**Hand-over note: welding robot on a linear track**

The customer welds long steel frames in two rows of fixtures, with one aisle between them. They want one floor track, 10 m long, carrying two six-axis arc welding robots. Each robot must serve both rows. A crane loads the fixtures from above.

**Volume and price:** 50 stations a year, middle of the market.

**What it must do**
- Carry 6 kg at each tool flange.
- Reach at least 1.8 m from the arm's upright axis to the wrist centre.
- Travel at least 3.2 m per robot with the other parked at its end, at 0.4 m/s or more.
- Return to a taught point within 0.25 mm, track included.
- Never let the carriages run into each other at speed, even if the controller fails. Either emergency stop halts both robots.
- Keep the torch hose from catching on the work.

**Where it goes**
- Bay length 13 m, moving cable loops included. Width 1.3 m over feet and carriages, arms and open doors apart.
- Nothing longer than 6.7 m gets through the delivery door.
- The slab is old and not flat: 4 t in all, well spread, and levelled on site.
- Spatter and grinding dust: IP54 for cabinets, motors and reducers. Supply 400 V three-phase.

**What it must take**
- Per robot, a power source on its cooler: 590 x 350 mm, 740 mm high, 75 kg.
- Wire drums of 520 mm diameter, a torch cleaner, and on one carriage the line computer.
- A 500 A water-cooled torch with a seam sensor, on a shock sensor to ISO 9409-1-63-4-M6. Its hose is 26 mm thick and bends no tighter than 78 mm radius.

**Our side:** we build special machines in our own steel shop and buy castings in. Our mill takes pieces up to 1.3 m. Edges of large sheets and plates are broken by hand.

## Design

**One aisle, two robots**

The aisle settles the layout. Two tracks side by side, each about 0.9 m over its covers, need 1.8 m where 1.3 m is free. A gantry would stand in the crane's way. So both carriages share one pair of rails and one rack, and the arms face the middle of the track.

The cabinet, power source, drum seat and hose mast ride behind each arm. With the cabinet on the floor, seven motor leads and an encoder lead would join mains, welding return, gas and air in the drag chain. Side by side that makes about 145 mm, and the chain is 130 mm wide inside. With the cabinet on board, six lines fill 81 mm: mains, welding return, gas, air, safety circuit and the link between cabinets.

**A straight track from a small mill**

The delivery door rules out a 10 m frame, so two welded sections meet at a dowelled, bolted splice. The longer is 6.02 m with its flange. The beams are 150 mm square tube with 8 mm walls.

A carriage is estimated at 1,100 kg, of which a full wire drum is 250 kg. Half of that is 5.4 kN. An arm stretched sideways adds about 1.7 kN (1.25 kN m over the 744 mm rail gauge). On the longest span, 1,300 mm, 7.1 kN bends a beam 0.11 mm, taken as simply supported.

A 6 m weldment can't go on a 1.3 m mill. The rail seats are therefore milled loose, 1,200 or 800 mm long, each with one shoulder that locates rail and rack. They are jacked into line on the levelled frame, in a 3 mm bed of epoxy putty that takes up the tube's bow, then screwed down. Joints of rails and racks stay clear of each other and of the splice.

Eighteen feet spread the load, on average 211 kg each and at worst about 8 kN (7.1 from a carriage, 0.9 from the frame). Each has an M16 jack bolt and two hold-down bolts.

**Carriage and track drive**

Each carriage runs on six size 35 blocks. The plates are milled before the deck frame is bolted to them on shims, so nothing is welded after milling. The largest plate is 820 x 750 mm.

A 2 kW motor with a 20:1 gearbox turns a pinion that moves 200 mm a turn. At 0.5 m/s the motor runs at 3,000 rpm, within its 5,000. Rated thrust, up to 2,000 rpm, is 9.55 N m x 20 / 0.0318 m = 6 kN, about 5.4 kN after losses. Accelerating 1,100 kg at 1 m/s² takes 1.1 kN. The motor is generous, but it is the type that J2 needs anyway. The gearbox slides ±2 mm to set the mesh.

**When control fails**

The controller's limits lie 120 mm before the end of travel. At the track's ends a limit switch trips 100 mm before it. Range sensors on both risers watch the other carriage and feed both safety relays.

Last come polyurethane buffers. A carriage at 0.5 m/s, its drive cut off, holds 138 J; one buffer that stops it in 10 mm sees 28 kN. At the track's ends two such buffers take half the energy each, so each sees 28 kN / √2 = 20 kN. On the 20 mm end plate this acts 113 mm above the upper screws. If only the 150 mm strip over the beam works, less its two holes, the stress is 280 MPa, so the plate is S355, which yields at 345 MPa. Between the carriages, bars carry the buffers and keep the arm axes 2.2 m apart.

**Six axes without a balancer**

The links are 760 mm and 1,075 mm, with offsets of 170 and 220 mm. Reach is 170 + 760 + √(1,075² + 220²) = 2,027 mm.

For J2 the worst case is the arm stretched level. Estimated masses are lower arm 35 kg at 0.35 m, elbow 45 at 0.85, forearm 22 at 1.4, wrist 5 at 1.85, tool 6 at 2.1 and feeder 6 at 0.55. That gives about 1,050 N m.

| Axis | Load, N m | Drive, rated N m | Ratio |
|---|---|---|---|
| J1 | no gravity load | 850 | 141 |
| J2 | 1,050 | 1,170 | 145 |
| J3 | 310 | 410 | 126 |
| J4 | 23 | 32 | 75 |
| J5 | 18 | 25 | 75 |
| J6 | 6 | 16 | 62.5 |

A spring balancer or parallel link would relieve J2, but the plain drive holds the load with a tenth to spare, hose and leads not counted, so we leave it out. J1 to J3 use cycloidal reducers, whose angular contact bearings are also the joints' bearings. The wrist axes use hollow strain wave reducers. Fourteen M12 screws on J2 grip about 6,200 N m (14 x 48 kN x 0.062 m x 0.15), twice its 3,000 N m peak.

**Castings for a hundred arms a year**

At this number, sand casting suits the large hollow shapes. Base and turret are iron. Lower arm, elbow, forearm tube and wrist bracket are A356, since J2 carries them. The lower arm's shank is about 114 x 162 mm with 13 mm walls; J2's peak torque would stress it to only about 11 MPa; A356-T6 bears about 60 in fatigue. Most machined faces get 4 to 5 mm of stock.

Smaller aluminium parts are milled, round ones turned, and sheet is lasered and bent. Hoods, hose guides and chain shoes are sintered PA12, which needs no mould.

**A hose with little to snag**

A hose outside the forearm is simpler, but it would sweep the fixtures. Ours runs through J4 in a fixed tube of 43 mm bore, beside the four wrist leads. It arches over the wrist and enters J6 through a 36 mm bore. A flared guide holds its 78 mm bend radius, and an endless swivel in the torch keeps J6 from twisting it.

To free J6's bore, its motor sits on the forearm and drives through a belt, a cross shaft and bevel gears. At 620°/s these run at 16 m/s, so they are ground and lie in oil.

The motor leads rise through J1, and those for J3 to J6 cross J2 and J3 in one conduit. The seam sensor's lead does run outside the forearm, in guides that let it slide as J6 turns. A spring balancer on the mast carries the welding hose.

**Assembly and service**

The order is:
1. Frame, levelling and seats.
2. Rails, racks and carriages.
3. Arms, built from J1 outward.
4. Decks, cabinets and masts.
5. Covers and end plates.

Motors slide on slotted plates to tighten their belts. A pump greases the blocks and the rack. Keys and pin gauges master the axes.

**Check against the brief**

- **Track 10 m:** met; the rails run 10,000 mm.
- **Payload 6 kg:** met for J3 to J6 on the estimated masses above, with its centre up to 150 mm ahead of the flange and 100 mm off J6's axis. Torch and sensors take about 3.1 kg. Not shown for J2, until hose and leads are in its sum and the parts are weighed.
- **Reach 1.8 m:** met, 2.03 m.
- **Travel 3.2 m:** met, 3.6 m between the controller's limits.
- **Speed 0.4 m/s:** met, 0.5 m/s.
- **Repeatability 0.25 mm:** to be tested.
- **Both rows:** met; J1 turns ±170°.
- **Crane:** nothing fixed stands over the fixtures. The masts are about 2.5 m high, so the buyer must tell us the hook's lowest path.
- **Bay 13 x 1.3 m:** met, 11.7 m with both chain loops fully out, and 1.24 m over the splice flanges, the widest place.
- **Delivery 6.7 m:** met, 6.02 m.
- **Mass 4 t:** estimated at 3.8 t with two full wire drums; to be weighed.
- **Levelling:** not shown for this slab. The hold-down bolts end 2.5 mm above the slab, so feet set lower need shorter bolts, and feet set much higher need longer ones. A survey must settle their lengths.
- **Carriage collision and common stop:** provided for; to be tested.
- **Hose, IP54:** to be tested.
- **Equipment to carry:** met for power source on cooler (590 x 348 mm, 742 high, rear fittings and lifting eyes apart), torch cleaner, line computer and the tool flange's pattern. The drum seat is made to 520 mm without play, so it is to be tested with a real drum.
- **400 V supply:** met for voltage; each carriage also needs a neutral and 50 A, to be asked of the buyer.
- **Price:** not costed; quotes are needed first.

**Weak spots**

- The range sensors guard the carriages, not the arms. Where the arms' reaches overlap, only the controllers keep them apart. This stays open: safety-rated position monitoring must be added.
- J2 has little torque in reserve. If its full load passes 1,170 N m, it must get a balancer.
- The near chain's lower run hangs about 0.45 m past the end plate at full travel; it needs a trough extension like the far end's.
- J1's stop pin bends in a crash and must be renewed.
- The middle of the base's roof and the foot of the turret's tower may hide small voids; the first castings must be sectioned.

design.py (build123d, millimetres) builds the pieces and their assembly, and ends with product, the parts list, where each made piece names the folder of its shop programs. Its other words: bodies: what moves as one, the first standing still; joins: how the copies of a body hold; joints: a tree, each at 0 in the pose drawn; couples: gears, screws, belts and cables; cables: drawn only; order: each copy with the way it comes from, and how far; show: about six seconds of the product at work; stands: false if it is held, hung or bolted down; mounted: what a wall, door or bench holds; yearly: how many are made in a year; spec: the ratings, loads, sizes and flows of such a product; drives: what moves each axis; tools: tool points with their payload; tolerances: datums, sizes and fits that matter, by piece. Part 1 of 7:

FILE: design.py
"""Two six-axis arc welding robots on one 10 m floor track."""
import math
from bisect import bisect
from collections import defaultdict, namedtuple
from contextlib import contextmanager
from functools import cache
from itertools import accumulate

from build123d import *


SHEET_BREAK, PLATE_BREAK = 0.3, 0.5  # cut edges that a hand or a cable meets are broken: on sheet, and on plate and castings

# ---- Track: x along it, the floor at z = 0
TRACK_L, TRACK_W, TRACK_H = 10000, 898, 297
SPLICE_X, SPLICE_T, SPLICE_OUT, SPLICE_IN = -1020, 20, 620, 230
BEAM, BEAM_WALL, BEAM_Z = 150, 8, 25  # square tube
BEAM_Y, BEAM_TOP = 372, BEAM_Z + BEAM
LONG_L, SHORT_L = TRACK_L / 2 - SPLICE_X - SPLICE_T, TRACK_L / 2 + SPLICE_X - SPLICE_T
LONG_X, SHORT_X = (TRACK_L - LONG_L) / 2, (SHORT_L - TRACK_L) / 2
CROSS_W, CROSS_H, CROSS_WALL, CROSS_TOP = 100, 60, 5, 100
FOOT_END = 400
FEET = [TRACK_L / 2 - FOOT_END - k * 1300 for k in range(5)] + [FOOT_END - TRACK_L / 2 + k * 3200 / 3 for k in range(4)]
FLOOR_L, FLOOR_W, FLOOR_T, FLOOR_Y, ANCHOR_PITCH = 320, 140, 15, 520, 260
LUG_L, LUG_W, LUG_T, LUG_Z, HOLD_PITCH = 190, 120, 20, 25, 88
GUSSET_T, GUSSET_H = 10, 54
SEAT_L, SHORT_SEAT_L = 1200, 800  # five to a beam, in lengths that the mill reaches
SEAT_W, SEAT_T, SEAT_Y, SEAT_STOCK, SHOULDER_H = 120, 14, 360, 20, 4  # with one shoulder for rail and rack
BED_T, SEAT_PITCH, SEAT_SINK, SEAT_JACK = 3, 300, 5, 40  # each seat is jacked into line on the levelled frame, in a bed of epoxy that takes up the tube's bow
RAIL_Z = BEAM_TOP + BED_T + SEAT_T
RAIL_W, RAIL_H, RAIL_WAIST, RAIL_PITCH, RAIL_SINK = 34, 29, 25, 80, 12  # profile rail, size 35
RAIL_L, RACK_L, RACKS, RACKS_X = 3600, 2000, 4, 400  # no joint of a rail or rack lies beside another's or on the splice
SHORT_RAIL_L = TRACK_L - 2 * RAIL_L
BLOCK_L, BLOCK_W, BLOCK_H, BLOCK_HOLES = 112, 70, 55, 50
RACK_Y, RACK_W, RACK_H, RACK_SCREW_Y, RACK_PITCH, RACK_SINK = 298, 26, 29, 312, 200, 9  # module 3, drawn to its pitch line
PINION_TRAVEL = 200  # mm a turn: 20 helical teeth of module 3
PINION_D = PINION_TRAVEL / math.pi
COVER_T, COVER_Z, COVER_LIP = 2, 100, 120
COVER_LONG, COVER_SHORT, COVER_END, COVER_ROWS = LONG_L / 4, SHORT_L / 2, 50, (122, 146)
STRAP_L, STRAP_T, STRAP_END, STRAP_Z, STRAP_LIP = 110, 5, 20, 272, 100
END_T, PLUG_T, PLUG_PITCH = 20, 15, 90  # for 21 kN on each buffer
STOP_L, STOP_W, STOP_Z, STOP_PITCH, BUFFER_D, BUFFER_L = 60, 50, 258, 28, 50, 36
TROUGH_L, TROUGH_W, TROUGH_H, TROUGH_T = 2000, 190, 70, 2
EXTENSION_L, LEG_W, LEG_T, LEG_FLANGE, LEG_HOLES, LEG_HOLES_Z = 720, 160, 4, 40, 120, 60  # the trough goes on under the far chain's loop
SHOE_T, SHOE_R, SHOE_LIP, NOTCH_Z = 24, 10, 8, CROSS_TOP - 8  # where a chain leaves the trough, its lower run glides over a shoe
CHAIN_W, CHAIN_H, CHAIN_R, CHAIN_PITCH = 150, 60, 147, 66
CHAIN_HEAD, CHAIN_LOOP, CHAIN_TAIL = -1790, -2865, 235  # from the arm's axis: moving end, middle of the loop, fixed end
NEAR_X, FAR_X = 2135, -2835  # where the two arms stand
TRAVEL_IN, NEAR_OUT, FAR_OUT, TRACK_RATIO = 2760, 950, 250, 20  # each travel ends with its buffers pressed in; the controller's limits lie 120 short of that
FLAG_T, FLAG_L, FLAG_W, FLAG_TOP, FLAG_START = 4, 130, 40, 220, 4620  # vanes that trip the limit switches before the buffers

# ---- Carriage: x forward from the arm's axis, y to the arm's left
BLOCK_SEAT = 2  # depth of the blocks' seats; nothing is welded to a plate once they are milled
PLATE_Z, PLATE_T, PLATE_W, PLATE_FRONT, PLATE_REAR = RAIL_Z + BLOCK_H - BLOCK_SEAT, 25, 820, 130, -620
PLATE_TOP = PLATE_Z + PLATE_T
TAIL_X, TAIL_L = -1720, 220
BLOCKS_X = (60, -540)
DRIVE_X, DRIVE_Y, DRIVE_PILOT, DRIVE_PCD, GEARBOX_H = -365, RACK_Y - PINION_D / 2, 110, 140, 115
MESH_SHIFT, NUT_RING_T, JACK_LUG, JACK_L, JACK_GAP = 2, 10, 16, 50, 6  # the gearbox slides each way to set the mesh
PUMP_AT, FELT_X, GREASE_WAY = (-345, 0), -250, (-440, 0)
BAR_L, BAR_W = 945, 50  # under the cover's lip, the bar that meets the other carriage's
BAR_STRAP_L, BAR_STRAP_W, BAR_STRAP_T, BAR_STRAP_LAP = 150, 30, 8, 80
LIMIT_AT, LIMIT_D, LIMIT_L, LIMIT_GAP = (TAIL_X + 85, 200), 18, 65, 4
TUBE_W, TUBE_H, TUBE_WALL, TUBE_Y, TUBE_FRONT, TUBE_REAR = 60, 120, 6, 270, -450, -1830
FRAME_SCREWS_X, SHIM_W, SHIM_T = ((-535, -595), (-1660, -1740)), 50, 2  # the deck's welded frame is shimmed on the carriage plate and the tail plate
DECK_T, DECK_FRONT, DECK_REAR, DECK_LEFT, DECK_RIGHT, SKIRT_H = 4, -440, -1870, 420, -520, 76
DECK_Z = PLATE_TOP + SHIM_T + TUBE_H + DECK_T
DECK_SCREWS_X = (-500, -1000, -1780)
LEAD_WAY, LEAD_WAY_D, AIR_WAY, AIR_WAY_D = (-497, -54), 60, (-1500, 12), 18  # holes in the deck
DRUM_R, DRUM_H, DRUM_ARC, DRUM_X, DRUM_NEAR_Y, DRUM_FAR_Y = 260, 70, (-125, 25), -714, 150, -246  # for a 520 drum of wire
KERB_X, KERB_Y, KERB_H, KERB_RAMP = (-1400, -1120), 358, 22, 135  # beside the cooler
RISER, RISER_WALL, RISER_PLATE, BASE_Z = 200, 8, 20, 545
RISER_FRONT, RISER_REAR, RISER_W = 125, -265, 380
BOOM, BOOM_WALL, BOOM_Z, BOOM_X, BOOM_RISE, CLEANER_TILT = 60, 4, 405, 690, 90, 35
RANGE_Y, RANGE_Z, TARGET = 54, 45, (60, 70)  # each range sensor stands off the middle, so that it looks at the other riser's target and past its sensor
AIR_PITCH, AIR_END = 44, 65  # three modules in a row
CLEANER_PLATE, CLEANER_T, CLEANER_HOLES = 150, 10, 116
MAST_AT, MAST_D, MAST_WALL, MAST_TOP, MAST_FOOT, MAST_HOLES, MAST_T = (-1014, 182), 60, 3, 2420, (70, 110), (46, 84), 10  # between the drum and the cooler
TIES_X, PAD_T = (MAST_AT[0], -1700), 15
JIB_TURNS = {"near": 0, "far": -15}  # as they are clamped
PIVOT_D, PIVOT_L, JIB_HUB_D, JIB_D, JIB_WALL, JIB_L, HOOKS_X = 30, 110, 52, 27, 2.5, 590, (320, 520)
WELDER_AT, WELDER_L, WELDER_W, COOLER_H, SOURCE_H = (-1350, 180), 590, 300, 262, 480
COMPUTER_AT, COMPUTER_L, COMPUTER_W, COMPUTER_H = (-795, -320), 340, 330, 590

# ---- Cabinet: the doors face -y
CABINET_AT, CAB_W, CAB_H, CAB_BACK, CAB_FRONT, CAB_T, CAB_PLATE = (-1325, -250), 630, 940, 220, -200, 2, 4
DOOR_Z, DOOR_TOP, DOOR_DEPTH, DOOR_SPLIT, DOOR_GAP, DUCT_OUT = 155, 920, 22, -178, 4, -268
COLLAR_IN, COLLAR_H, GASKET_W, GASKET_T = 22, 17, 14, 4  # foam of 6, drawn as squeezed
HINGES_Z, NARROW_HINGES_Z, HINGE_PIN, LOCK_AT, LOCK_PIVOT = (265, 530, 790), (265, 790), 8, (-130, 525), 55
ISOLATOR_Z, STOP_BUTTON_Z, START_Z, HALT_Z, SELECTOR_Z, WING_Z = 795, 695, 635, 585, 530, 480
PANEL_W, PANEL_H, PANEL_Z, PANEL_LAP, PANEL_GAP, LATCH_X, LATCH_Z = 510, 750, 495, 28, 2, 175, 800
GLAND_D, GLAND_L, FLOOR_GLAND_AT, MOTOR_GLAND_AT, SIDE_GLAND_AT = 63, 12, (170, 60), (70, 60), (170, 55)  # M63 x 1.5
FAN_Y, FAN_Z, FAN_CUT = -100, 260, 124
FLUE_Y, FLUE_DEPTH, FLUE_TOP = (-170, 100), 26, 870  # the exhaust draws from over the drives
LIGHT_AT, BUZZER_AT, EYES_AT = (-215, 120), (-280, -150), ((230, 0), (-230, 0))
CHASSIS_Y, CHASSIS_Z = 120, (200, 900)
LARGE_DRIVE, SMALL_DRIVE, CONTROLLER, SUPPLY, FILTER, FUSES, RESISTOR = (80, 180, 180), (45, 170, 160), (70, 170, 150), (65, 130, 120), (60, 170, 80), (42, 120, 90), (40, 200, 60)
SWITCH, SWITCH_SHAFT, SWITCH_SOCKET = (60, 70, 78), 6, 7  # the isolator stands on the chassis, and only its handle rides on the door
DRIVES_Z, UNITS_Z, HAT_X, HAT_Z, HAT_L = 770, 520, 70, 300, 440
LARGE_X, SMALL_X, CONTROLLER_X, SUPPLY_X, BOARD_X, FILTER_X, FUSES_X, RESISTOR_X = (-144, -61, 22, 105), (171, 219, 267), -225, -140, 15, 160, 235, 200
BRAKE_BOARD, BATTERY_BOARD, BOARD_T, BOARD_EDGE, STANDOFF_H = (160, 64), (50, 70), 1.6, 5, 10

# ---- Arm: x forward, y to its left, z up from the base's underside
J2_X, J2_Z, LOWER_L, J4_Z, FORE_L, WRIST_L = 170, 550, 760, 220, 1075, 100
J3_POSE, J5_POSE = 2, 80
RANGES = {"J1": (-170, 170), "J2": (-100, 155), "J3": (-170, 90), "J4": (-180, 180), "J5": (-140, 140), "J6": (-360, 360)}  # the controller keeps the arm off its carriage and itself
STOCK, RIDGE, DRAFT = 4, 5, 2  # machining stock of the castings, the same where it lies across the parting, and their draft

# Reducers: flange, its thickness and screws; body and its depth under the flange; output's height, diameter and screws; bore
Reducer = namedtuple("Reducer", "od ft pcd n m body depth outz outd opcd on om bore")
J1_UNIT = Reducer(250, 20, 226, 12, 10, 199, 30, 42, 176, 140, 8, 12, 62)
J2_UNIT = Reducer(221, 22, 202, 12, 10, 180, 34, 46, 160, 124, 14, 12, 0)
J3_UNIT = Reducer(160, 18, 145, 16, 6, 126, 26, 41, 112, 86, 12, 10, 0)
J4_UNIT = Reducer(147, 11, 132, 12, 5, 115, 32.5, 25, 97, 72, 8, 5, 50)
J5_UNIT = Reducer(95, 8, 84, 8, 3, 74, 25.5, 19, 62, 46, 8, 4, 21)
J6_UNIT = Reducer(93, 7, 85, 8, 3, 77, 28.5, 20, 68, 58, 8, 3, 41)
# Hollow input shafts: diameter, length under the flange, the end's diameter and screws; J6's has two flats for set screws
Wave = namedtuple("Wave", "d drop end pcd m")
J4_WAVE, J5_WAVE, J6_WAVE = Wave(58, 39.5, 74, 66, 4), Wave(26, 31.5, 34, 27.5, 3), Wave(47, 39, 48, 0, 0)
J1_CYCLOID, J2_RATIO, J3_RATIO, WAVE_RATIO = 30, 145, 126, 50
SPIGOT, PLAY, LEAD_IN = 3, 0.04, 0.5  # depth of a pilot, what comes off its diameter, and the chamfer of its bore
RING_PRESS, PULLEY_PRESS = 0.02, 0.008  # seats of ball bearings in aluminium: N7 in the housings, M7 in the J5 pulley

# Servo motors: flange and its thickness, pilot, screws, shaft and key, length
Motor = namedtuple("Motor", "size ft pilot pcd m shaft out key length")
BIG_MOTOR, MID_MOTOR, SMALL_MOTOR = Motor(130, 12, 110, 145, 8, 22, 35, 6, 240), Motor(130, 12, 110, 145, 8, 22, 35, 6, 175), Motor(60, 7, 50, 70, 5, 14, 30, 5, 125)
FORE_MOTOR = SMALL_MOTOR._replace(length=150)
GEAR_D, GEAR_GAP, SEAL_D, SEAL_W, SEAL_AT = 35, 7, 52, 7, 22  # input gears and their seals
PIPE_D, PIPE_L, PIPE_SEAL_D, PIPE_SEAL_W, GEAR_ROOM = 68, 64, 85, 8, 51  # J1's harness pipe, its seal, and the depth of the centre gear's room

FOOT_W, FOOT_T, FOOT_HOLES, BASE_W, BASE_H, BASE_ROOF = 400, 30, 340, 372, 170, 24
SOCKET_X, SOCKET_W, SOCKET_Z, SOCKET_T, PLUG_Y, BATTERY_Y = -300, 200, 102, 6, -32, 36
# J1's stop is a ductile pin that the turret's lug meets at 171 degrees, 58 over its seat. In a crash it bends at 1560 N m, so with 27 kN, takes up 750 J in 12 degrees of J1, and is renewed.
J1_STOP_R, J1_STOP_TURN, J1_STOP_D, STOP_SLEEVE_L, STOP_LUG_Z, STOP_LUG_T = 160, 22.5, 32, 30, 228, 18
STOP_PIN_D, STOP_PIN_L, STOP_PIN_IN, STOP_BOSS_D = 25, 160, 76, 64
J1_SEAT = BASE_H - SPIGOT + J1_UNIT.outz
J1_MOTOR_X, J1_PAD, J1_GEAR_WAY = -100, 287, 49
TURRET_R, TURRET_LIP, TURRET_Z, TURRET_ROOF, TURRET_WALL = 202, 220, 178, 366, 12
J2_SEAT, J2_PAD, J2_HUB_R, J2_RIM, J2_MOUTH_D = -20, 75, 132, -50, J2_UNIT.od + 5
HOOD_X, HOOD_W, HOOD_H, HOOD_WALL = (-176, 16), 148, 103, 3
OUTLET_X, OUTLET_Y, OUTLET_Z, OUTLET_L, OUTLET_H, OUTLET_DEPTH = -105, -204, 312, 170, 96, 62
TURRET_EYE = (-20, 118)
TURRET_TAPS, LIP_FLAT_TURN = ((48, 78, 386), (-18, 150, 346)), 150  # two M10 for a transport bracket; where the lip has its flat
SIGHT_TURN, SIGHT_Z, SIGHT_D, SIGHT_CAP = -30, 253, 20, (55, 38)  # a capped hole in the turret's skirt, through which the J1 stop is looked over
# Rows of the lofts: place along, from and to across, from and to in the direction of draw, fullness, parting
TOWER = [(235, 24, 176, -100, 108, 4, 0), (300, 12, 226, -74, 112, 4, 0), (380, 22, 266, -58, 100, 4, 0), (450, 48, 282, -46, 68, 4, 0), (540, 62, 278, -38, 42, 4, 0)]
LOWER_ARM = [(-118, 64, 168, -118, 118, 5, 0), (4, 64, 168, -118, 118, 5, 0), (70, 68, 176, -106, 106, 5, 0), (160, 83, 192, -89, 89, 6, 0), (270, 86, 200, -83, 83, 7, 0),
             (480, 86, 200, -81, 81, 7, 0), (590, 81, 180, -80, 80, 6, 0), (680, 60, 142, -84, 84, 5, 0), (756, 48, 128, -88, 88, 5, 0), (848, 48, 128, -88, 88, 5, 0)]
NECK = [(0, -60, 80, -30, 40, 4, 0), (50, 0, 128, -34, 43, 4, 0), (105, 94, 176, -38, 45, 4, 0), (160, 100, 222, -44, 46, 4, 0), (205, 104, 244, -50, 50, 4, 0)]
LOWER_WEB, UPPER_WEB = 92, 71
GUARD_Y, GUARD_Z, GUARD_L, GUARD_W, GUARD_H, GUARD_HOLES, GUARD_T, LIFT_HOLES_Z = -203, 370, 340, 60, 38, (96, 280), 2, (294, 457)
DRESS_PADS, DRESS_PAD_Y, DRESS_PAD_D = ((88, 220), (85, 385), (84, 550)), -140, 30  # on the lower arm's front and back, tapped M6 for the user's cable clips
CONDUIT_D, CONDUIT_BEND, SADDLE_W, SADDLE_H, SADDLE_L, SADDLE_HOLES, SADDLE_GRIP = 31, 100, 52, 34, 20, 41, 0.3  # the harness's conduit, NW 26, and the saddles that squeeze it
# The harness crosses to the elbow in the one sector that the lower arm never sweeps: its radius from J3, its angle over the forearm's line, and its saddles
CROSSING_R, CROSSING_TURN, CROSSING_Y, CROSSING_PAD, CROSSING_T, CROSSING_FOOT = 166, 50, (-110, -160), -46, 4, 40
J3_SEAT, J3_PAD, J3_HUB_R, SHELF_Z, SHELF_W = -8, 62, 95, 104, 64
BARREL_R, COLLAR_R, J4_SEAT = 69, 76, 335
VALVE_PAD_X, VALVE_PAD, VALVE_HOLES = 260, (24, 66), 44  # on the barrel's right side, tapped M5 for the user's valve
CASE_REAR, CASE_FLOOR, CASE_FRONT, CASE_R, CASE_LOBE, CASE_RIM, CASE_COVER = 88, 118, 130, 72, 52, 11, 22
J4_MOTOR_DROP, J4_BELT_X = 80, 107
PORT_SPOT_D, PORT_SPOT = 14, 1.5  # spot face under the screw that shuts the belt's port
SHAFT_D, SHAFT_BORE, SHAFT_SEAT, SHAFT_REAR, HUB_L, HUB_GRIP, HUB_PRESS = 56, 50, 55, 92, 20, 16, 0.05
J4_SPACER, J6_SPACER = (60, 2.4, 4), (12.5, 1.1, 3.5)  # tube, wall, length
LINER_D, SLEEVE_D, LINER_WALL, LINER_MOUTH, TORCH_CABLE = 45, 38, 1, 0.6, 26  # tubes that line the J4 and J6 bores, and the hose package in them
J4_BUSH, J6_BUSH = (LINER_D, 50, 8), (SLEEVE_D, 42, 4)  # carry the liners' front ends: bore, outside, length
HOSE_BEND, GUIDE_W, GUIDE_FRONT, GUIDE_GAP, GUIDE_SOCKET = 3 * TORCH_CABLE, 42, 10, 0.3, 6  # a flared mouth in the wrist lets the hose bend ahead of the J5 axis
BRACKET_X, BRACKET_W, BRACKET_H, BRACKET_T, TONGUE_W, FEEDER_X, FEEDER_HOLES = (-390, 50), 110, 30, 6, 80, -220, (220, 60)
TUBE_X, FORE_D, FORE_WALL, FORE_FLANGE, FORE_FLANGE_T, FORE_PCD, FORE_PILOT = (376, 745), 130, 7, 160, 12, 144, 124
GUIDES_X, GUIDES_TURN, FEEDER_EYE_X = (470, 670), 25, -130  # the sensor lead slides in two guides on the forearm and an eye on the feeder's bracket
ROOT_W, ROOT_T, BOX_X, BOX_Z, BOX_Y = 152, 20, (751, 912), (68, 162), 62
SIDE_IN, SIDE_PART, SIDE_FLOOR, SIDE_RIM, SIDE_COVER, SIDE_WALL, J5_HUB_R = -62, -76, -84, -120, 24, 10, 56
WRIST_MOTOR_Z, MOTOR_PLATE_T, J5_SEAT, J5_BELT_Y, J6_BELT_Y = 112, 6, -69, -107, -123
WRIST_TOP, WRIST_W, WRIST_LEFT, WRIST_FLOOR, WRIST_BORE, J6_SEAT = 38, 96, 48, -40, 56, 68
J6_SHAFT_D, J6_SHAFT_Y, J6_FLAT, J6_FLAT_W, J6_FLATS = 10, (-25, -138), 0.4, 6, (11, 109)  # with flats for the set screws of pinion and pulley
BEVEL_M, BEVEL_TEETH, BEVEL_FACE, BEVEL_SPIRAL, BEVEL_SHIM = 2, (24, 30), 8, 20, 0.5  # ground spiral teeth for 16 m/s, in 50 ml of oil ISO VG 150; a shim behind each gear sets the mesh
SHAFT_SEAL, LINER_SEAL, CAP_CORD = (J6_SHAFT_D, 14, 3), (SLEEVE_D, 48, 4), 1.5  # shut the oil in: bore, outside, width; the cap's O-ring
TOOL_D, TOOL_PCD, TOOL_BORE = 80, 63, 40  # ISO 9409-1-63-4-M6
SHOCK_D, SHOCK_L, SHOCK_PCD, SENSOR_PLATE_T, SENSOR_AT, SENSOR_TURN = 80, 75, 56, 6, 92, 45
TORCH_BODY, TORCH_NUT, TORCH_NECK, TORCH_BEND, TORCH_TIP = 76, 32, 315, 45, 135
TORCH_PILOT, TORCH_SPIGOT, TORCH_PIN_D = 36, 12, 4  # locate torch and sensor plate on the shock sensor

# HTD 5M belts, 9 wide: teeth of the motor's pulley, of the driven one and of the belt
BELT_PITCH, BELT_W, BELT_BACK, BELT_LAND, GROOVE_W, GROOVE_DEPTH = 5, 9, 1.2, 0.57, 3, 2.2
J4_BELT, J5_BELT, J6_BELT = (32, 48, 90), (20, 30, 120), (20, 20, 140)
BELT_SHIFT = 3  # each motor slides so far each way

DOWEL_D, DOWEL_L = 12, 32  # ISO 8734
DOWEL_TIGHT, DOWEL_FREE = DOWEL_D - 0.02, DOWEL_D + 0.03
ZERO_KEY, ZERO_PIN = 8, 4  # each axis is mastered by a key in two slots, or by a gauge with two pins

PITCH = {3: 0.5, 4: 0.7, 5: 0.8, 6: 1, 8: 1.25, 10: 1.5, 12: 1.75, 16: 2}  # ISO metric coarse
WASHER = {4: (4.3, 9, 0.8), 6: (6.4, 12, 1.6), 10: (10.5, 20, 2), 12: (13, 24, 2.5)}  # ISO 7089
CLINCH = {4: (5.4, 7.9, 2), 5: (6.4, 8.7, 2), 6: (8.7, 11, 4)}  # self-clinching nuts: hole, body, height
CLEAR = {3: 3.4, 4: 4.5, 5: 5.5, 6: 6.6, 8: 9, 10: 11, 12: 13.5, 16: 17.5}  # ISO 273, medium
CAP_HEAD = {3: (5.5, 2.5), 4: (7, 3), 5: (8.5, 4), 6: (10, 5), 8: (13, 6), 10: (16, 8), 12: (18, 10), 16: (24, 14)}  # ISO 4762: head, key
UP, DOWN, LEFT, RIGHT, FRONT, BACK = (0, 0, 1), (0, 0, -1), (0, 1, 0), (0, -1, 0), (1, 0, 0), (-1, 0, 0)
CUT, ADD = Mode.SUBTRACT, Mode.ADD


# ---------------------------------------------------------------- places and features
def on(way, x=0, y=0, z=0):
    """A place whose z points out of a face, the way a tool or a screw comes from."""
    return Plane((x, y, z), x_dir=(0, 1, 0) if way[0] else (1, 0, 0), z_dir=way).location


def ring(place, pcd, count, start=0):
    return [place * Rot(0, 0, start + k * 360 / count) * Pos(pcd / 2, 0, 0) for k in range(count)]


def grid(place, dx, dy, nx=2, ny=2):
    return [place * Pos((i - (nx - 1) / 2) * dx, (j - (ny - 1) / 2) * dy, 0) for i in range(nx) for j in range(ny)]


def lift(places, height):
    return [place * Pos(0, 0, height) for place in places]


def flip(places, depth=0):
    """The same places, seen from the other side of a wall of that thickness."""
    return [place * Pos(0, 0, -depth) * Rot(180, 0, 0) for place in places]


def rod(d, start, end, places=Location(), mode=ADD):
    with Locations(*lift(places if isinstance(places, list) else [places], (start + end) / 2)):
        Cylinder(d / 2, abs(end - start), mode=mode)


def block(x0, x1, y0, y1, z0, z1, mode=ADD):
    with Locations(((x0 + x1) / 2, (y0 + y1) / 2, (z0 + z1) / 2)):
        Box(abs(x1 - x0), abs(y1 - y0), abs(z1 - z0), mode=mode)


def drill(places, d, depth):
    rod(d, -depth, 0, places, CUT)


def tap(places, m, depth):
    """A blind thread with the rest of its tap drill's hole."""
    core, end = (m - PITCH[m]) / 2, -depth - 2.5 * PITCH[m]
    spin([(0, 0), (m / 2, 0), (m / 2, -depth), (core, -depth), (core, end), (0, end - core / math.tan(math.radians(70)))], places, CUT)


def grease_ways(ports, depth):
    """An inlet and an outlet, tapped M6 at the mouth."""
    rod(6 - PITCH[6], -depth, 0, ports, CUT)
    rod(6, -9, 2, ports, CUT)


def outline(points):
    """A face through corners (x, y) or (x, y, radius)."""
    corners, edges, ends = [Vector(*p[:2]) for p in points], [], []
    for k, p in enumerate(points):
        here = corners[k]
        a, b = (corners[k - 1] - here).normalized(), (corners[(k + 1) % len(points)] - here).normalized()
        r, half = p[2] if len(p) > 2 else 0, math.radians(a.get_angle(b)) / 2
        ends.append((here + a * r / math.tan(half), here + (a + b).normalized() * (r / math.sin(half) - r), here + b * r / math.tan(half)) if r else (here, None, here))
    for (start, middle, end), following in zip(ends, ends[1:] + ends[:1]):
        if middle is not None:
            edges.append(Edge.make_three_point_arc(start, middle, end))
        if (following[0] - end).length > 1e-6:
            edges.append(Edge.make_line(end, following[0]))
    return Face(Wire(edges))


def rect(x0, x1, y0, y1, r=0):
    return outline([(x0, y0, r), (x1, y0, r), (x1, y1, r), (x0, y1, r)])


def square(w, h, r=0):
    return rect(-w / 2, w / 2, -h / 2, h / 2, r)


def hull(circles, grow=0):
    """The face that a band encloses round circles (x, y, radius), listed counter-clockwise."""
    point = lambda c, a: Vector(c[0] + (c[2] + grow) * math.cos(a), c[1] + (c[2] + grow) * math.sin(a))
    pairs = list(zip(circles, circles[1:] + circles[:1]))
    leave = [math.atan2(b[1] - a[1], b[0] - a[0]) - math.acos((a[2] - b[2]) / math.dist(a[:2], b[:2])) for a, b in pairs]
    edges = []
    for k, (a, b) in enumerate(pairs):
        middle = leave[k - 1] + (leave[k] - leave[k - 1]) % math.tau / 2
        edges += [Edge.make_three_point_arc(point(a, leave[k - 1]), point(a, middle), point(a, leave[k])), Edge.make_line(point(a, leave[k]), point(b, leave[k]))]
    return Face(Wire(edges))


def prism(face, start, end, place=Location(), mode=ADD, draft=0):
    """The face, drawn from start to end along the place's z."""
    solid = Solid.extrude(face, (0, 0, end - start))
    if draft:
        solid = Solid.extrude_taper(face if face.normal_at().Z * (end - start) > 0 else -face, (0, 0, end - start), draft)
    add(place * Pos(0, 0, start) * solid, mode=mode)


def spin(profile, places=Location(), mode=ADD):
    """The profile (radius, z) or (radius, z, corner radius), revolved about each place's z."""
    with Locations(*(places if isinstance(places, list) else [places])):
        add(Solid.revolve(Plane.XZ * outline(profile), 360, Axis.Z), mode=mode)


def folded(path, t, r, start, end, place=Location()):
    """Sheet of thickness t along a middle line, with bends of inner radius r."""
    ways = [(Vector(*b) - Vector(*a)).normalized() for a, b in zip(path, path[1:])]
    sides = {1: [], -1: []}
    for point, a, b in zip(path, ways[:1] + ways, ways + ways[-1:]):
        across, turn = Vector(-a.Y - b.Y, a.X + b.X) / (1 + a.dot(b)), a.cross(b).Z
        for side, corners in sides.items():
            p = Vector(*point) + across * side * t / 2
            corners.append((p.X, p.Y, 0 if abs(turn) < 1e-6 else r if turn * side > 0 else r + t))
    prism(outline(sides[-1] + sides[1][::-1]), start, end, place)


def break_edges(piece, t, size=SHEET_BREAK):
    """Chamfers the outline of a piece cut from stock of thickness t, on both faces."""
    across = piece.edges().filter_by(GeomType.LINE).filter_by(lambda edge: abs(edge.length - t) < 1e-4)
    cut = piece.faces().filter_by(lambda face: any(edge in across for edge in face.edges()))
    chamfer([edge for edge in cut.edges() if edge not in across], size)


def rim_of(piece, place):
    """The outline of the piece's face that lies on a place."""
    plane = Plane(place)
    level = piece.faces().filter_by(plane).filter_by(lambda face: abs(plane.to_local_coords(face.center()).Z) < 1e-4)
    return level.sort_by(SortBy.AREA)[-1].outer_wire()


def box_tube(w, h, wall, start, end, place=Location()):
    """Cold-formed hollow section, EN 10219."""
    prism(square(w, h, 2 * wall), start, end, place)
    prism(square(w - 2 * wall, h - 2 * wall, wall), start, end, place, CUT)


def ridge(places, size, parting=0):
    """Shaves stock that lies across the parting, so that it falls away along x to both sides: its draft."""
    top = lambda x: (x, RIDGE - abs(x - parting) * math.tan(math.radians(1)))
    for place in places if isinstance(places, list) else [places]:
        prism(outline([top(-size / 2), top(parting), top(size / 2), (size / 2, RIDGE + 2), (-size / 2, RIDGE + 2)]), -size / 2, size / 2, place * Rot(90, 0, 0), CUT)


def recess(face, mouth, unit, floor):
    """The cored hollow for a reducer, under its flange's face, with stock for the flange and the pilot."""
    r, pilot = unit.od / 2 - 2, unit.body / 2 - STOCK
    spin([(0, -floor), (pilot - 2, -floor, 5), (pilot, STOCK), (r - 1, STOCK, 3), (r, mouth), (0, mouth)], face)


Seat = namedtuple("Seat", "floor shape height island lead", defaults=(0, 0))


def machine(seats):
    """Takes away all over each floor: within a diameter or a face, up to a height, outside an island. A fit has a lead-in."""
    for floors, shape, height, island, lead in seats.values():
        for floor in floors if isinstance(floors, list) else [floors]:
            if isinstance(shape, Face):
                prism(shape, 0, height, floor, CUT)
            else:
                r = shape / 2
                spin([(island / 2, 0), (r, 0), *[(r, height - lead)] * bool(lead), (r + lead, height), (island / 2, height)], floor, CUT)


def fit_bore(face, d, depth):
    """A bore to size under a face, with its lead-in."""
    return Seat(face * Pos(0, 0, -depth), d, depth, lead=LEAD_IN)


def bearing_seat(face, bearing):
    return fit_bore(face, bearing[1] - RING_PRESS, bearing[2])


def zero_slot(face, start, end, depth):
    """Half of the seat of a mastering key, along the face's x."""
    return Seat(face * Pos(0, 0, -depth), hull([(start, 0, ZERO_KEY / 2), (end, 0, ZERO_KEY / 2)]), depth + 1)


def zero_hole(place, depth):
    """For a pin of the mastering gauge."""
    r = ZERO_PIN / 2
    spin([(0, 0), (r, 0), (r, -depth + 0.5), (0, -depth - 0.7)], place, CUT)


def flange_holes(unit, place):
    return ring(place, unit.pcd, unit.n, 180 / unit.n)


def output_holes(unit, place):
    return ring(place, unit.opcd, unit.on, 180 / unit.on)


def motor_holes(motor, place):
    return ring(place, motor.pcd, 4, 45)


def centres(belt):
    """The distance between a belt's two axes."""
    r1, r2 = (n * BELT_PITCH / math.tau for n in belt[:2])
    straight = (belt[2] * BELT_PITCH - math.pi * (r1 + r2)) / 4
    return straight + math.sqrt(straight ** 2 - (r2 - r1) ** 2 / 2)


# ---------------------------------------------------------------- lofted bodies
def cross_section(x, y0, y1, z0, z1, n, mid, slope, side):
    """The outline across X at x: y0 to y1 wide at height mid, z0 to z1 high. n: 2 an ellipse, 3 full, 6 nearly square; (above, below) if they differ. Both halves lean in from mid by slope, the draft."""
    y, half, edges = (y0 + y1) / 2, (y1 - y0) / 2, []
    for high, power in zip((z1 - mid, z0 - mid), n if isinstance(n, tuple) else (n, n)):
        if abs(high) < 1e-6:
            edges.append(Edge.make_line((x, y1, mid), (x, y0, mid)))
            continue
        lean = min(slope * abs(high), 0.6 * half)
        turns = [k * math.pi / 400 for k in range(401)]
        rise = [abs(math.sin(t)) ** (2 / power) if 0 < k < 400 else 0 for k, t in enumerate(turns)]
        fine = [Vector(x, y + (half - lean * r) * math.copysign(abs(math.cos(t)) ** (2 / power), math.cos(t)), mid + high * r) for t, r in zip(turns, rise)]
        run = [0, *accumulate((b - a).length for a, b in zip(fine, fine[1:]))]
        spots = [(bisect(run, s := run[-1] * k / 12) - 1, s) for k in range(1, 12)]
        points = [fine[0], *(fine[i] + (fine[i + 1] - fine[i]) * ((s - run[i]) / (run[i + 1] - run[i])) for i, s in spots), fine[-1]]
        ways = [Vector(0, -lean, way * high).normalized() * (run[-1] / 12) for way in (1, -1)]
        edges.append(Edge.make_spline(points, ways, parameters=list(range(13)), scale=False))
    return Wire([edges[side < 0], Edge.make_line((x, y0, mid), (x, y1, mid))] if side else edges)


def rounded(s, depth, how):
    """Rows that close the end s over depth: a "dome", a barrel about "y" or "z" (which narrows at its tip, for draft), or "flat" with an edge of that radius."""
    x, y0, y1, z0, z1, n, mid = s
    y, out = (y0 + y1) / 2, []
    for f in (0.12, 0.2, 0.3, 0.4, 0.5, 0.6, 0.7, 0.8, 0.87, 0.93, 0.97, 0.99, 1):
        fy, fz = {"dome": (f, f), "y": (1, f), "z": (f, 1 - (1 - f) ** 4 * 1.3), "flat": (1, 1)}[how]
        edge = abs(depth) * (1 - f) * (how == "flat")
        out.append((x + depth * (1 - math.sqrt(1 - f * f)), y + (y0 - y) * fy + edge, y + (y1 - y) * fy - edge, mid + (z0 - mid) * fz + edge, mid + (z1 - mid) * fz - edge, n, mid))
    return out


def even(rows):
    """Rows at even steps, on curves that pass through the given ones and never overshoot them: a loft through uneven sections bulges."""
    flat = [(*r[:5], *(r[5] if isinstance(r[5], tuple) else (r[5], r[5])), r[6]) for r in rows]
    steps = [math.hypot(b[0] - a[0], max(abs(v - u) for u, v in zip(a[1:5], b[1:5]))) for a, b in zip(flat, flat[1:])]
    rates = [[(v - u) / h for u, v in zip(a, b)] for a, b, h in zip(flat, flat[1:], steps)]
    slopes = [rates[0], *([2 * p * q / (p + q) if p * q > 0 else 0 for p, q in zip(a, b)] for a, b in zip(rates, rates[1:])), rates[-1]]
    out, count = [], min(max(round(sum(steps) / 15), 20), 40)
    for i in range(count):
        s, k = i * sum(steps) / (count - 1), 0
        while k < len(steps) - 1 and s > steps[k]:
            s, k = s - steps[k], k + 1
        t, h = s / steps[k], steps[k]
        r = [(1 + 2 * t) * (1 - t) ** 2 * a + t * (1 - t) ** 2 * h * p + t * t * (3 - 2 * t) * b + t * t * (t - 1) * h * q for a, b, p, q in zip(flat[k], flat[k + 1], slopes[k], slopes[k + 1])]
        out.append((*r[:5], (r[5], r[6]), r[7]))
    return out


def laid(rows, wall, start, end, past):
    rows = [(*r[:5], r[5] if len(r) > 5 else 2.5, r[6] if len(r) > 6 else (r[3] + r[4]) / 2) for r in rows]
    if wall:
        slope = lambda k, i: (rows[min(k + 1, len(rows) - 1)][i] - rows[max(k - 1, 0)][i]) / (rows[min(k + 1, len(rows) - 1)][0] - rows[max(k - 1, 0)][0])
        rows = [(r[0], *(r[i] + wall * math.hypot(1, slope(k, i)) * (1 if i % 2 else -1) for i in range(1, 5)), *r[5:]) for k, r in enumerate(rows)]
    for way, how in ((1, start), (-1, end)):
        first, rest = (rows[0], rows[1:]) if way > 0 else (rows[-1], rows[-2::-1])
        first = (first[0] + way * (wall if how else -past * bool(wall)), *first[1:])
        rows = ((rounded(first, way * max(how[0] - wall, 1), how[1]) if how else [first]) + rest)[::way]
    return even(rows)


def body(rows, wall=0.0, start=None, end=None, side=0, past=1.0, draft=1.5, at=Plane.XY):
    """A smooth solid along X through rows (x, y0, y1, z0, z1, n, mid); n and mid may be left off; mid = z0 (a flat bottom) is for solid bodies with square or dome ends only.
    start, end: (depth, "dome", "y", "z" or "flat") closes that end inside the first or last x, round or with an edge radius, and the next row lies further in than depth; None cuts it square and leaves it open.
    With wall: the room inside, which runs past an open end. side: 1 or -1 gives only what lies above or below mid; a room then reaches 1 past it, so that a half shell is the one less the other. at: where X, Y and Z lie."""
    rows = [(*r[:6], r[6] - side * bool(wall)) for r in laid(rows, wall, start, end, past)]
    near = [(rows[max(k - 1, 0)], rows[min(k + 1, len(rows) - 1)]) for k in range(len(rows))]
    steep = [min(math.hypot(1, max(abs(b[1] - a[1]), abs(b[2] - a[2])) / (b[0] - a[0])), 4) for a, b in near]
    return Solid.make_loft([at * cross_section(*r, math.tan(math.radians(draft)) * s, side) for r, s in zip(rows, steep)])


# ---------------------------------------------------------------- track
# Pieces of the far side (+y) are drawn; the near side's are the same, turned half round.
def cover_screws(length):
    """Pairs along a cover's lower edge, about every half metre."""
    count = round(length / 500) + 1
    return grid(on(LEFT, 0, TRACK_W / 2, sum(COVER_ROWS) / 2), (length - 2 * COVER_END) / (count - 1), COVER_ROWS[1] - COVER_ROWS[0], count, 2)


def strap_screws(length):
    return grid(on(LEFT, 0, TRACK_W / 2, STRAP_Z), length - 2 * STRAP_END, 0, 2, 1)


SHOULDER = (RACK_Y + RACK_W - SEAT_Y, BEAM_Y - RAIL_W / 2 - SEAT_Y)
SEAT_ROWS = (sum(SHOULDER) / 2, SEAT_W / 2 - 15)


def seat_screws(length):
    """Pairs that hold a seat down: one in its shoulder, one outside the rail."""
    return [p for y in SEAT_ROWS for p in grid(Pos(0, y, 0), SEAT_PITCH, 0, round(length / SEAT_PITCH), 1)]


def beam(length, cover, seat, shift=0):
    """The seats' threads are drilled from the seats, once these are in line; shift is how far their row lies off the beam's middle."""
    with BuildPart() as tube:
        box_tube(BEAM, BEAM, BEAM_WALL, -length / 2, length / 2, on(FRONT, 0, BEAM_Y, BEAM_Z + BEAM / 2))
        drill([middle * screw for middle in grid(Location(), cover, 0, round(length / cover), 1) for screw in lift(cover_screws(cover), -COVER_T)], 6, BEAM_WALL)
        drill([middle * screw for middle in grid(Pos(shift, SEAT_Y, BEAM_TOP), seat, 0, round(length / seat), 1) for screw in seat_screws(seat)], 8, BEAM_WALL)
    return tube.part


@cache
def make_long_beam():
    return beam(LONG_L, COVER_LONG, SEAT_L)


@cache
def make_short_beam():
    return beam(SHORT_L, COVER_SHORT, SHORT_SEAT_L, SPLICE_T)


@cache
def make_near_short_beam():
    return beam(SHORT_L, COVER_SHORT, SHORT_SEAT_L, -SPLICE_T)


CROSS_L = 2 * BEAM_Y - BEAM


@cache
def make_cross_beam():
    with BuildPart() as tube:
        box_tube(CROSS_W, CROSS_H, CROSS_WALL, -CROSS_L / 2, CROSS_L / 2, on(LEFT, z=-CROSS_H / 2))
    return tube.part


@cache
def make_beam_plug():
    with BuildPart() as plug:
        prism(square(BEAM - 2 * BEAM_WALL - 0.2, BEAM - 2 * BEAM_WALL - 0.2, BEAM_WALL), -PLUG_T, 0)
        drill(grid(Location(), PLUG_PITCH, PLUG_PITCH), 12, PLUG_T)
    return plug.part


SPLICE_BOLTS = [Pos(y, z) for y in (SPLICE_IN + 30, SPLICE_OUT - 125, SPLICE_OUT - 35) for z in (BEAM_Z + 35, BEAM_TOP - 35)]
SPLICE_PIN = Pos(SPLICE_OUT - 80, BEAM_Z + BEAM / 2)  # reamed through both flanges with the seats in line


def splice_flange(hole, pin):
    with BuildPart() as flange:
        prism(rect(SPLICE_IN, SPLICE_OUT, BEAM_Z, BEAM_TOP, 4), 0, SPLICE_T)
        break_edges(flange, SPLICE_T, PLATE_BREAK)
        rod(hole, 0, SPLICE_T, SPLICE_BOLTS, CUT)
        rod(pin, 0, SPLICE_T, SPLICE_PIN, CUT)
    return flange.part


@cache
def make_splice_flange():
    return splice_flange(CLEAR[16], DOWEL_FREE)


@cache
def make_tapped_splice_flange():
    return splice_flange(16, DOWEL_TIGHT)


LUG_Y = BEAM_Y + BEAM / 2 + LUG_W / 2
HOLD_BOLTS = grid(Pos(0, FLOOR_Y, 0), HOLD_PITCH, 0, 2, 1)


@cache
def make_floor_plate():
    with BuildPart() as plate:
        prism(square(FLOOR_L, FLOOR_W, 14), 0, FLOOR_T)
        rod(18, 0, FLOOR_T, grid(Location(), ANCHOR_PITCH, 0, 2, 1), CUT)  # for M16 anchors
        rod(12, 0, FLOOR_T, grid(Location(), HOLD_PITCH, 0, 2, 1), CUT)
    return plate.part


@cache
def make_foot_lug():
    with BuildPart() as lug:
        prism(outline([(-LUG_L / 2, LUG_Y - LUG_W / 2), (LUG_L / 2, LUG_Y - LUG_W / 2), (LUG_L / 2, LUG_Y + LUG_W / 2, 8), (-LUG_L / 2, LUG_Y + LUG_W / 2, 8)]), 0, LUG_T)
        rod(CLEAR[12], 0, LUG_T, HOLD_BOLTS, CUT)
        rod(16, 0, LUG_T, Pos(0, FLOOR_Y, 0), CUT)
    return lug.part


@cache
def make_foot_gusset():
    with BuildPart() as gusset:
        prism(outline([(0, 0), (LUG_W - 14, 0), (LUG_W - 14, 8), (12, GUSSET_H), (0, GUSSET_H)]), -GUSSET_T / 2, GUSSET_T / 2)
    return gusset.part


def pitched(length, pitch):
    """The screws along a rail, a rack or their seat."""
    return grid(Location(), pitch, 0, length // pitch, 1)


def rail_seat(length):
    screws = lift(seat_screws(length), SHOULDER_H)
    with BuildPart() as seat:
        block(-length / 2, length / 2, -SEAT_W / 2, SEAT_W / 2, -SEAT_T, 0)
        block(-length / 2, length / 2, *SHOULDER, 0, SHOULDER_H)
        drill([Pos(0, y - SEAT_Y, 0) * p for y, pitch in ((BEAM_Y, RAIL_PITCH), (RACK_SCREW_Y, RACK_PITCH)) for p in pitched(length, pitch)], 8, SEAT_T)
        drill(screws, CLEAR[8], SHOULDER_H + SEAT_T)
        drill(screws, 14, SHOULDER_H + SEAT_SINK)
        drill([p * Pos(SEAT_JACK, 0, 0) for p in screws], 6, SHOULDER_H + SEAT_T)  # for the jack screws, which come out when the bed has set
    return seat.part


@cache
def make_seat_bed(length):
    with BuildPart() as bed:
        block(-length / 2, length / 2, BEAM_Y - BEAM / 2 + 2 * BEAM_WALL - SEAT_Y, SEAT_W / 2, -BED_T, 0)
        drill(seat_screws(length), CLEAR[8], BED_T)
    return bed.part


@cache
def make_rail_seat():
    return rail_seat(SEAT_L)


@cache
def make_short_rail_seat():
    return rail_seat(SHORT_SEAT_L)


def side_cover(length):
    y, z = (TRACK_W - COVER_T) / 2, TRACK_H - COVER_T / 2
    with BuildPart() as cover:
        folded([(y, COVER_Z), (y, z), (TRACK_W / 2 - COVER_LIP, z)], COVER_T, COVER_T, 0.5 - length / 2, length / 2 - 0.5, on(FRONT))
        break_edges(cover, COVER_T)
        drill(cover_screws(length) + strap_screws(length), 7.5, COVER_T)
    return cover.part


@cache
def make_long_cover():
    return side_cover(COVER_LONG)


@cache
def make_short_cover():
    return side_cover(COVER_SHORT)


@cache
def make_cover_strap():
    y, z = TRACK_W / 2 - COVER_T - STRAP_T / 2, TRACK_H - COVER_T - STRAP_T / 2 - 0.5
    with BuildPart() as strap:  # its inner holes serve the seams, its outer ones the splice
        folded([(y, BEAM_TOP + 3), (y, z), (TRACK_W / 2 - STRAP_LIP, z)], STRAP_T, STRAP_T, -STRAP_L / 2, STRAP_L / 2, on(FRONT))
        for pitch in (2 * STRAP_END, 2 * (STRAP_END + SPLICE_T)):
            drill(grid(on(LEFT, 0, TRACK_W / 2 - COVER_T, STRAP_Z), pitch, 0, 2, 1), 5, STRAP_T)
    return strap.part


END_HOLES = (14.5, 10)  # ISO 273, coarse, for M12 and M8
END_SCREWS = [screw for plug in grid(Pos(0, BEAM_Z + BEAM / 2, END_T), 2 * BEAM_Y, 0, 2, 1) for screw in grid(plug, PLUG_PITCH, PLUG_PITCH)]
STOP_SCREWS = [screw for stop in grid(Pos(0, STOP_Z, END_T), 2 * BEAM_Y, 0, 2, 1) for screw in grid(stop, STOP_PITCH, 0, 2, 1)]
LEG_SCREWS = grid(Pos(0, LEG_HOLES_Z, 0), LEG_HOLES, 0, 2, 1)  # on an end plate's outer face


@cache
def make_end_plate():
    with BuildPart() as plate:
        prism(rect(-TRACK_W / 2, TRACK_W / 2, BEAM_Z, TRACK_H, 4), 0, END_T)
        prism(rect(-TROUGH_W / 2 - 5, TROUGH_W / 2 + 5, NOTCH_Z, TRACK_H + 20, 8), 0, END_T, mode=CUT)  # way of the drag chain
        break_edges(plate, END_T, PLATE_BREAK)
        drill(END_SCREWS, END_HOLES[0], END_T)
        drill(STOP_SCREWS, END_HOLES[1], END_T)
        drill(lift(LEG_SCREWS, END_T), 8, END_T)
    return plate.part


@cache
def make_stop_block():
    with BuildPart() as stop:
        block(-STOP_W / 2, STOP_W / 2, -STOP_W / 2, STOP_W / 2, -STOP_L, 0)
        tap(grid(Location(), STOP_PITCH, 0, 2, 1), 8, 18)
        tap([on(DOWN, z=-STOP_L)], 8, 12)
    return stop.part


@cache
def make_limit_flag():
    top = FLAG_TOP - CROSS_TOP - FLAG_T / 2
    with BuildPart() as flag:
        folded([(FLAG_T / 2, 0), (FLAG_T / 2, top), (FLAG_L, top)], FLAG_T, FLAG_T, -FLAG_W / 2, FLAG_W / 2, on(RIGHT))
    return flag.part


ANCHOR_L, ANCHOR_SCREWS = 44, grid(Location(), 0, CHAIN_W + 17, 1, 2)


def channel(start, end):
    w, t = (TROUGH_W - TROUGH_T) / 2, TROUGH_T / 2
    folded([(-w, TROUGH_H), (-w, t), (w, t), (w, TROUGH_H)], TROUGH_T, TROUGH_T, start, end, on(FRONT))


@cache
def make_trough():
    with BuildPart() as trough:
        channel(1 - TROUGH_L / 2, TROUGH_L / 2 - 1)
        break_edges(trough, TROUGH_T)
        for end in (NEAR_X - CHAIN_TAIL + ANCHOR_L / 2, FAR_X + CHAIN_TAIL - ANCHOR_L / 2):  # for the chains' fixed ends
            drill([Pos((end + TROUGH_L / 2) % TROUGH_L - TROUGH_L / 2, 0, TROUGH_T) * p for p in ANCHOR_SCREWS], CLINCH[5][0], TROUGH_T)
    return trough.part


@cache
def make_trough_extension():
    with BuildPart() as trough:
        channel(1, EXTENSION_L)
        break_edges(trough, TROUGH_T)
    return trough.part

@cache
def make_trough_leg():
    t = LEG_T / 2
    with BuildPart() as leg:
        folded([(LEG_FLANGE, t), (t, t), (t, CROSS_TOP - t), (LEG_FLANGE, CROSS_TOP - t)], LEG_T, LEG_T, -LEG_W / 2, LEG_W / 2, on(RIGHT))
        drill([on(FRONT, LEG_T) * p for p in LEG_SCREWS], CLEAR[8], LEG_T)
    return leg.part


@cache
def make_chain_shoe():
    low, top, screws = LEG_HOLES_Z - 14, CROSS_TOP + TROUGH_T, [on(FRONT, SHOE_T) * p for p in LEG_SCREWS]
    with BuildPart() as shoe:
        prism(outline([(0, low), (SHOE_T, low), (SHOE_T, top, SHOE_R), (0, top, SHOE_R)]), -LEG_W / 2, LEG_W / 2, on(RIGHT))
        drill(screws, CLEAR[8], SHOE_T)
        drill(screws, 15, SHOE_T / 2)
    return shoe.part


@cache
def make_plate_shoe():
    """It lies in the near end plate's notch, with its lip under the trough."""
    low, top, under = LEG_HOLES_Z - 14, CROSS_TOP + TROUGH_T, CROSS_TOP - 1
    with BuildPart() as shoe:
        prism(outline([(-SHOE_LIP, low), (0, low), (0, NOTCH_Z), (END_T, NOTCH_Z), (END_T, top, SHOE_LIP), (0, top, 2), (0, under), (-SHOE_LIP, under)]), -LEG_W / 2, LEG_W / 2, on(RIGHT))
        drill([on(FRONT) * p for p in LEG_SCREWS], CLEAR[8], SHOE_LIP)
    return shoe.part


# ---------------------------------------------------------------- carriage
def block_screws(xs):
    return [screw for x in xs for place in grid(Pos(x, 0, 0), 0, 2 * BEAM_Y, 1, 2) for screw in grid(place, BLOCK_HOLES, BLOCK_HOLES)]


RISER_SCREWS = [screw for x in (RISER_REAR + 25, 0, RISER_FRONT - 25) for screw in grid(Pos(x, 0, 0), 0, RISER_W - 50, 1, 2)]
DRIVE_SEATS = grid(Pos(DRIVE_X, 0, 0), 0, 2 * DRIVE_Y, 1, 2)  # one on each side, so that both carriages reach the one rack
FELT_SEATS = grid(Pos(FELT_X, 0, 0), 0, 2 * (RACK_Y - 20.5), 1, 2)
PUMP_SCREWS = grid(Pos(*PUMP_AT, 0), 0, 120, 1, 2)
BLOCK_SINK = 9
PLATE_FRAME_SCREWS, TAIL_FRAME_SCREWS = ([Pos(x, y, 0) for x in xs for y in (-TUBE_Y, TUBE_Y)] for xs in FRAME_SCREWS_X)
BAR_SCREWS = grid(Pos(-BAR_STRAP_LAP / 2, 0, 0), BAR_STRAP_LAP / 2, 0, 2, 1)  # from the plate's front edge
CARRIAGE_SEATS = {"gearbox slot": Seat(lift(DRIVE_SEATS, -PLATE_T - 0.5), hull([(0, -MESH_SHIFT, DRIVE_PILOT / 2), (0, MESH_SHIFT, DRIVE_PILOT / 2)]), PLATE_T + 0.5)}
GEARBOX_D = DRIVE_PCD + 20
JACK_SEATS = [seat * Rot(0, 0, turn) * Pos(0, (GEARBOX_D + JACK_LUG) / 2 + JACK_GAP) for seat, turn in zip(DRIVE_SEATS, (0, 180))]
JACK_SCREWS = grid(Location(), JACK_L - 16, 0, 2, 1)
BLOCK_SEATS = ((BEAM_Y - BLOCK_W / 2, PLATE_W / 2), (BLOCK_W / 2 + 1 - BEAM_Y, -PLATE_W / 2))  # the left blocks lie against their shoulder, the right ones follow their rail


def block_seats(x0, x1):
    for across in BLOCK_SEATS:
        block(x0, x1, *across, -PLATE_T, BLOCK_SEAT - PLATE_T, CUT)


@cache
def make_carriage_plate():
    with BuildPart() as plate:
        prism(rect(PLATE_REAR, PLATE_FRONT, -PLATE_W / 2, PLATE_W / 2, 20), -PLATE_T, 0)
        block_seats(PLATE_REAR, PLATE_FRONT)
        machine(CARRIAGE_SEATS)
        drill(block_screws(BLOCKS_X), CLEAR[8], PLATE_T)
        drill(block_screws(BLOCKS_X), 14, BLOCK_SINK)
        drill(RISER_SCREWS, 12, PLATE_T)
        drill(PLATE_FRAME_SCREWS, 10, PLATE_T)
        drill([edge * p for edge in grid(Pos(PLATE_FRONT, 0, 0), 0, 2 * BEAM_Y, 1, 2) for p in BAR_SCREWS], 8, PLATE_T)
        drill([p for seat in DRIVE_SEATS for p in ring(seat, DRIVE_PCD, 4)], CLEAR[8] + 2 * MESH_SHIFT, PLATE_T)
        drill([seat * p for seat in JACK_SEATS for p in JACK_SCREWS], 6, PLATE_T)
        drill(FELT_SEATS, 8, PLATE_T)
        drill(PUMP_SCREWS, 6, PLATE_T)
        drill([Pos(*GREASE_WAY)], 20, PLATE_T)
    return plate.part


@cache
def make_tail_plate():
    with BuildPart() as plate:
        prism(square(TAIL_L, PLATE_W, 20), -PLATE_T, 0)
        block_seats(-TAIL_L / 2, TAIL_L / 2)
        drill(block_screws([0]), CLEAR[8], PLATE_T)
        drill(block_screws([0]), 14, BLOCK_SINK)
        drill([Pos(-TAIL_X, 0, 0) * p for p in TAIL_FRAME_SCREWS], 10, PLATE_T)
        drill([Pos(LIMIT_AT[0] - TAIL_X, LIMIT_AT[1], 0)], LIMIT_D + 0.5, PLATE_T)
    return plate.part


@cache
def make_nut_ring():  # under the carriage plate, it slides with the gearbox
    with BuildPart() as nut:
        rod(GEARBOX_D, -NUT_RING_T, 0)
        drill([Location()], DRIVE_PILOT, NUT_RING_T)
        drill(ring(Location(), DRIVE_PCD, 4), 8, NUT_RING_T)
    return nut.part


@cache
def make_jack_lug():  # its screw pushes the pinion into the rack
    with BuildPart() as lug:
        block(-JACK_L / 2, JACK_L / 2, -JACK_LUG / 2, JACK_LUG / 2, 0, JACK_LUG)
        rod(CLEAR[6], 0, JACK_LUG, JACK_SCREWS, CUT)
        drill([on(LEFT, 0, JACK_LUG / 2, JACK_LUG / 2)], 8, JACK_LUG)
    return lug.part


@cache
def make_buffer_bar():
    with BuildPart() as bar:
        block(0, BAR_L, -BAR_W / 2, BAR_W / 2, -PLATE_T / 2, PLATE_T / 2)
        tap([on(FRONT, BAR_L)], 8, 12)
    return bar.part


@cache
def make_buffer_strap():  # holds the bar's end against the plate's edge
    with BuildPart() as strap:
        block(-BAR_STRAP_LAP, BAR_STRAP_L - BAR_STRAP_LAP, -BAR_STRAP_W / 2, BAR_STRAP_W / 2, 0, BAR_STRAP_T)
        rod(CLEAR[8], 0, BAR_STRAP_T, BAR_SCREWS, CUT)
    return strap.part


DECK_SCREWS = [Pos(x, y, 0) for x in DECK_SCREWS_X for y in (-TUBE_Y, TUBE_Y)]


@cache
def make_deck_beam():
    with BuildPart() as tube:
        box_tube(TUBE_W, TUBE_H, TUBE_WALL, TUBE_REAR, TUBE_FRONT, on(FRONT, z=-TUBE_H / 2))
        drill([Pos(x, 0, 0) for x in DECK_SCREWS_X], 6, TUBE_WALL)
        screws = [Pos(x, 0, 0) for xs in FRAME_SCREWS_X for x in xs]
        drill(screws, 22, TUBE_WALL)  # the way of the screws and their driver
        drill(flip(screws, TUBE_H), CLEAR[10], TUBE_WALL)
    return tube.part


TIE_L = 2 * TUBE_Y - TUBE_W


@cache
def make_deck_tie():
    with BuildPart() as tube:
        box_tube(CROSS_W, CROSS_H, CROSS_WALL, -TIE_L / 2, TIE_L / 2, on(LEFT, z=-CROSS_H / 2))
    return tube.part


CABINET_SCREWS = grid(Location(), CAB_W - 130, 200)
COOLER_SCREWS = grid(Location(), WELDER_L - 150, WELDER_W + 26)
MAST_SCREWS = grid(Location(), *MAST_HOLES)
COMPUTER_SCREWS = grid(Location(), COMPUTER_L + 26, 200)
CHAIN_SCREWS = grid(Pos(CHAIN_HEAD + 22, 0, 0), 0, CHAIN_W - 50, 1, 2)
DECK_NUTS = [Pos(*middle) * p for middle, screws in ((CABINET_AT, CABINET_SCREWS), (WELDER_AT, COOLER_SCREWS), (COMPUTER_AT, COMPUTER_SCREWS), ((0, 0), CHAIN_SCREWS)) for p in screws]


@cache
def make_mast_pad():  # between the deck and its tie
    with BuildPart() as pad:
        prism(square(*MAST_FOOT, 10), -PAD_T, 0)
        drill(MAST_SCREWS, 8, PAD_T)
    return pad.part


@cache
def make_deck():
    t, bend = DECK_T / 2, 2 * DECK_T
    with BuildPart() as deck:
        folded([(DECK_RIGHT + t, -SKIRT_H), (DECK_RIGHT + t, -t), (DECK_LEFT - t, -t), (DECK_LEFT - t, -SKIRT_H)], DECK_T, DECK_T, DECK_REAR, DECK_FRONT - bend - 1, on(FRONT))
        folded([(DECK_FRONT - 40, -t), (DECK_FRONT - t, -t), (DECK_FRONT - t, -SKIRT_H)], DECK_T, DECK_T, -DECK_LEFT + bend + 1, -DECK_RIGHT - bend - 1, on(RIGHT))
        prism(outline([(DECK_REAR - 1, -34), (DECK_REAR - 1, -SKIRT_H - 1), (DECK_REAR + 130, -SKIRT_H - 1)]), -DECK_LEFT, -DECK_RIGHT, on(RIGHT), CUT)  # the skirts' raked ends
        break_edges(deck, DECK_T)
        drill(DECK_SCREWS, CLEAR[6], DECK_T)
        drill(DECK_NUTS, CLINCH[6][0], DECK_T)
        drill([Pos(*MAST_AT) * p for p in MAST_SCREWS], CLEAR[8], DECK_T)
        for way, d in ((Pos(*LEAD_WAY), LEAD_WAY_D), (Pos(*AIR_WAY), AIR_WAY_D), *((Pos(*CABINET_AT) * Pos(*at), GLAND_D + 17) for at in (FLOOR_GLAND_AT, MOTOR_GLAND_AT))):
            drill([way], d, DECK_T)
    return deck.part


@cache
def make_deck_kerb():
    rear, front = KERB_X
    with BuildPart() as kerb:
        prism(outline([(rear, 0), (front, 0), (front, DECK_T), (front - KERB_RAMP, KERB_H, 20), (rear + 14, KERB_H, 4)]), 0, DECK_T)
    return kerb.part


@cache
def make_drum_seat():
    with BuildPart() as seat:
        with BuildSketch(Plane.XZ):
            with Locations((DRUM_R, 0)):
                Rectangle(DECK_T, DRUM_H, align=Align.MIN)
        revolve(axis=Axis.Z, revolution_arc=DRUM_ARC[1] - DRUM_ARC[0])
    return seat.part


HEAD_T = RISER_PLATE - 0.5  # ground flat on the welded riser
COLUMN_H = BASE_Z - PLATE_TOP - RISER_PLATE - HEAD_T
AIR_SEATS, AIR_SCREWS = [on(RIGHT, 0, -RISER / 2, 110), on(LEFT, 0, RISER / 2, 110) * Rot(0, 0, 180)], grid(Location(), 2 * AIR_END + 20, 0, 2, 1)
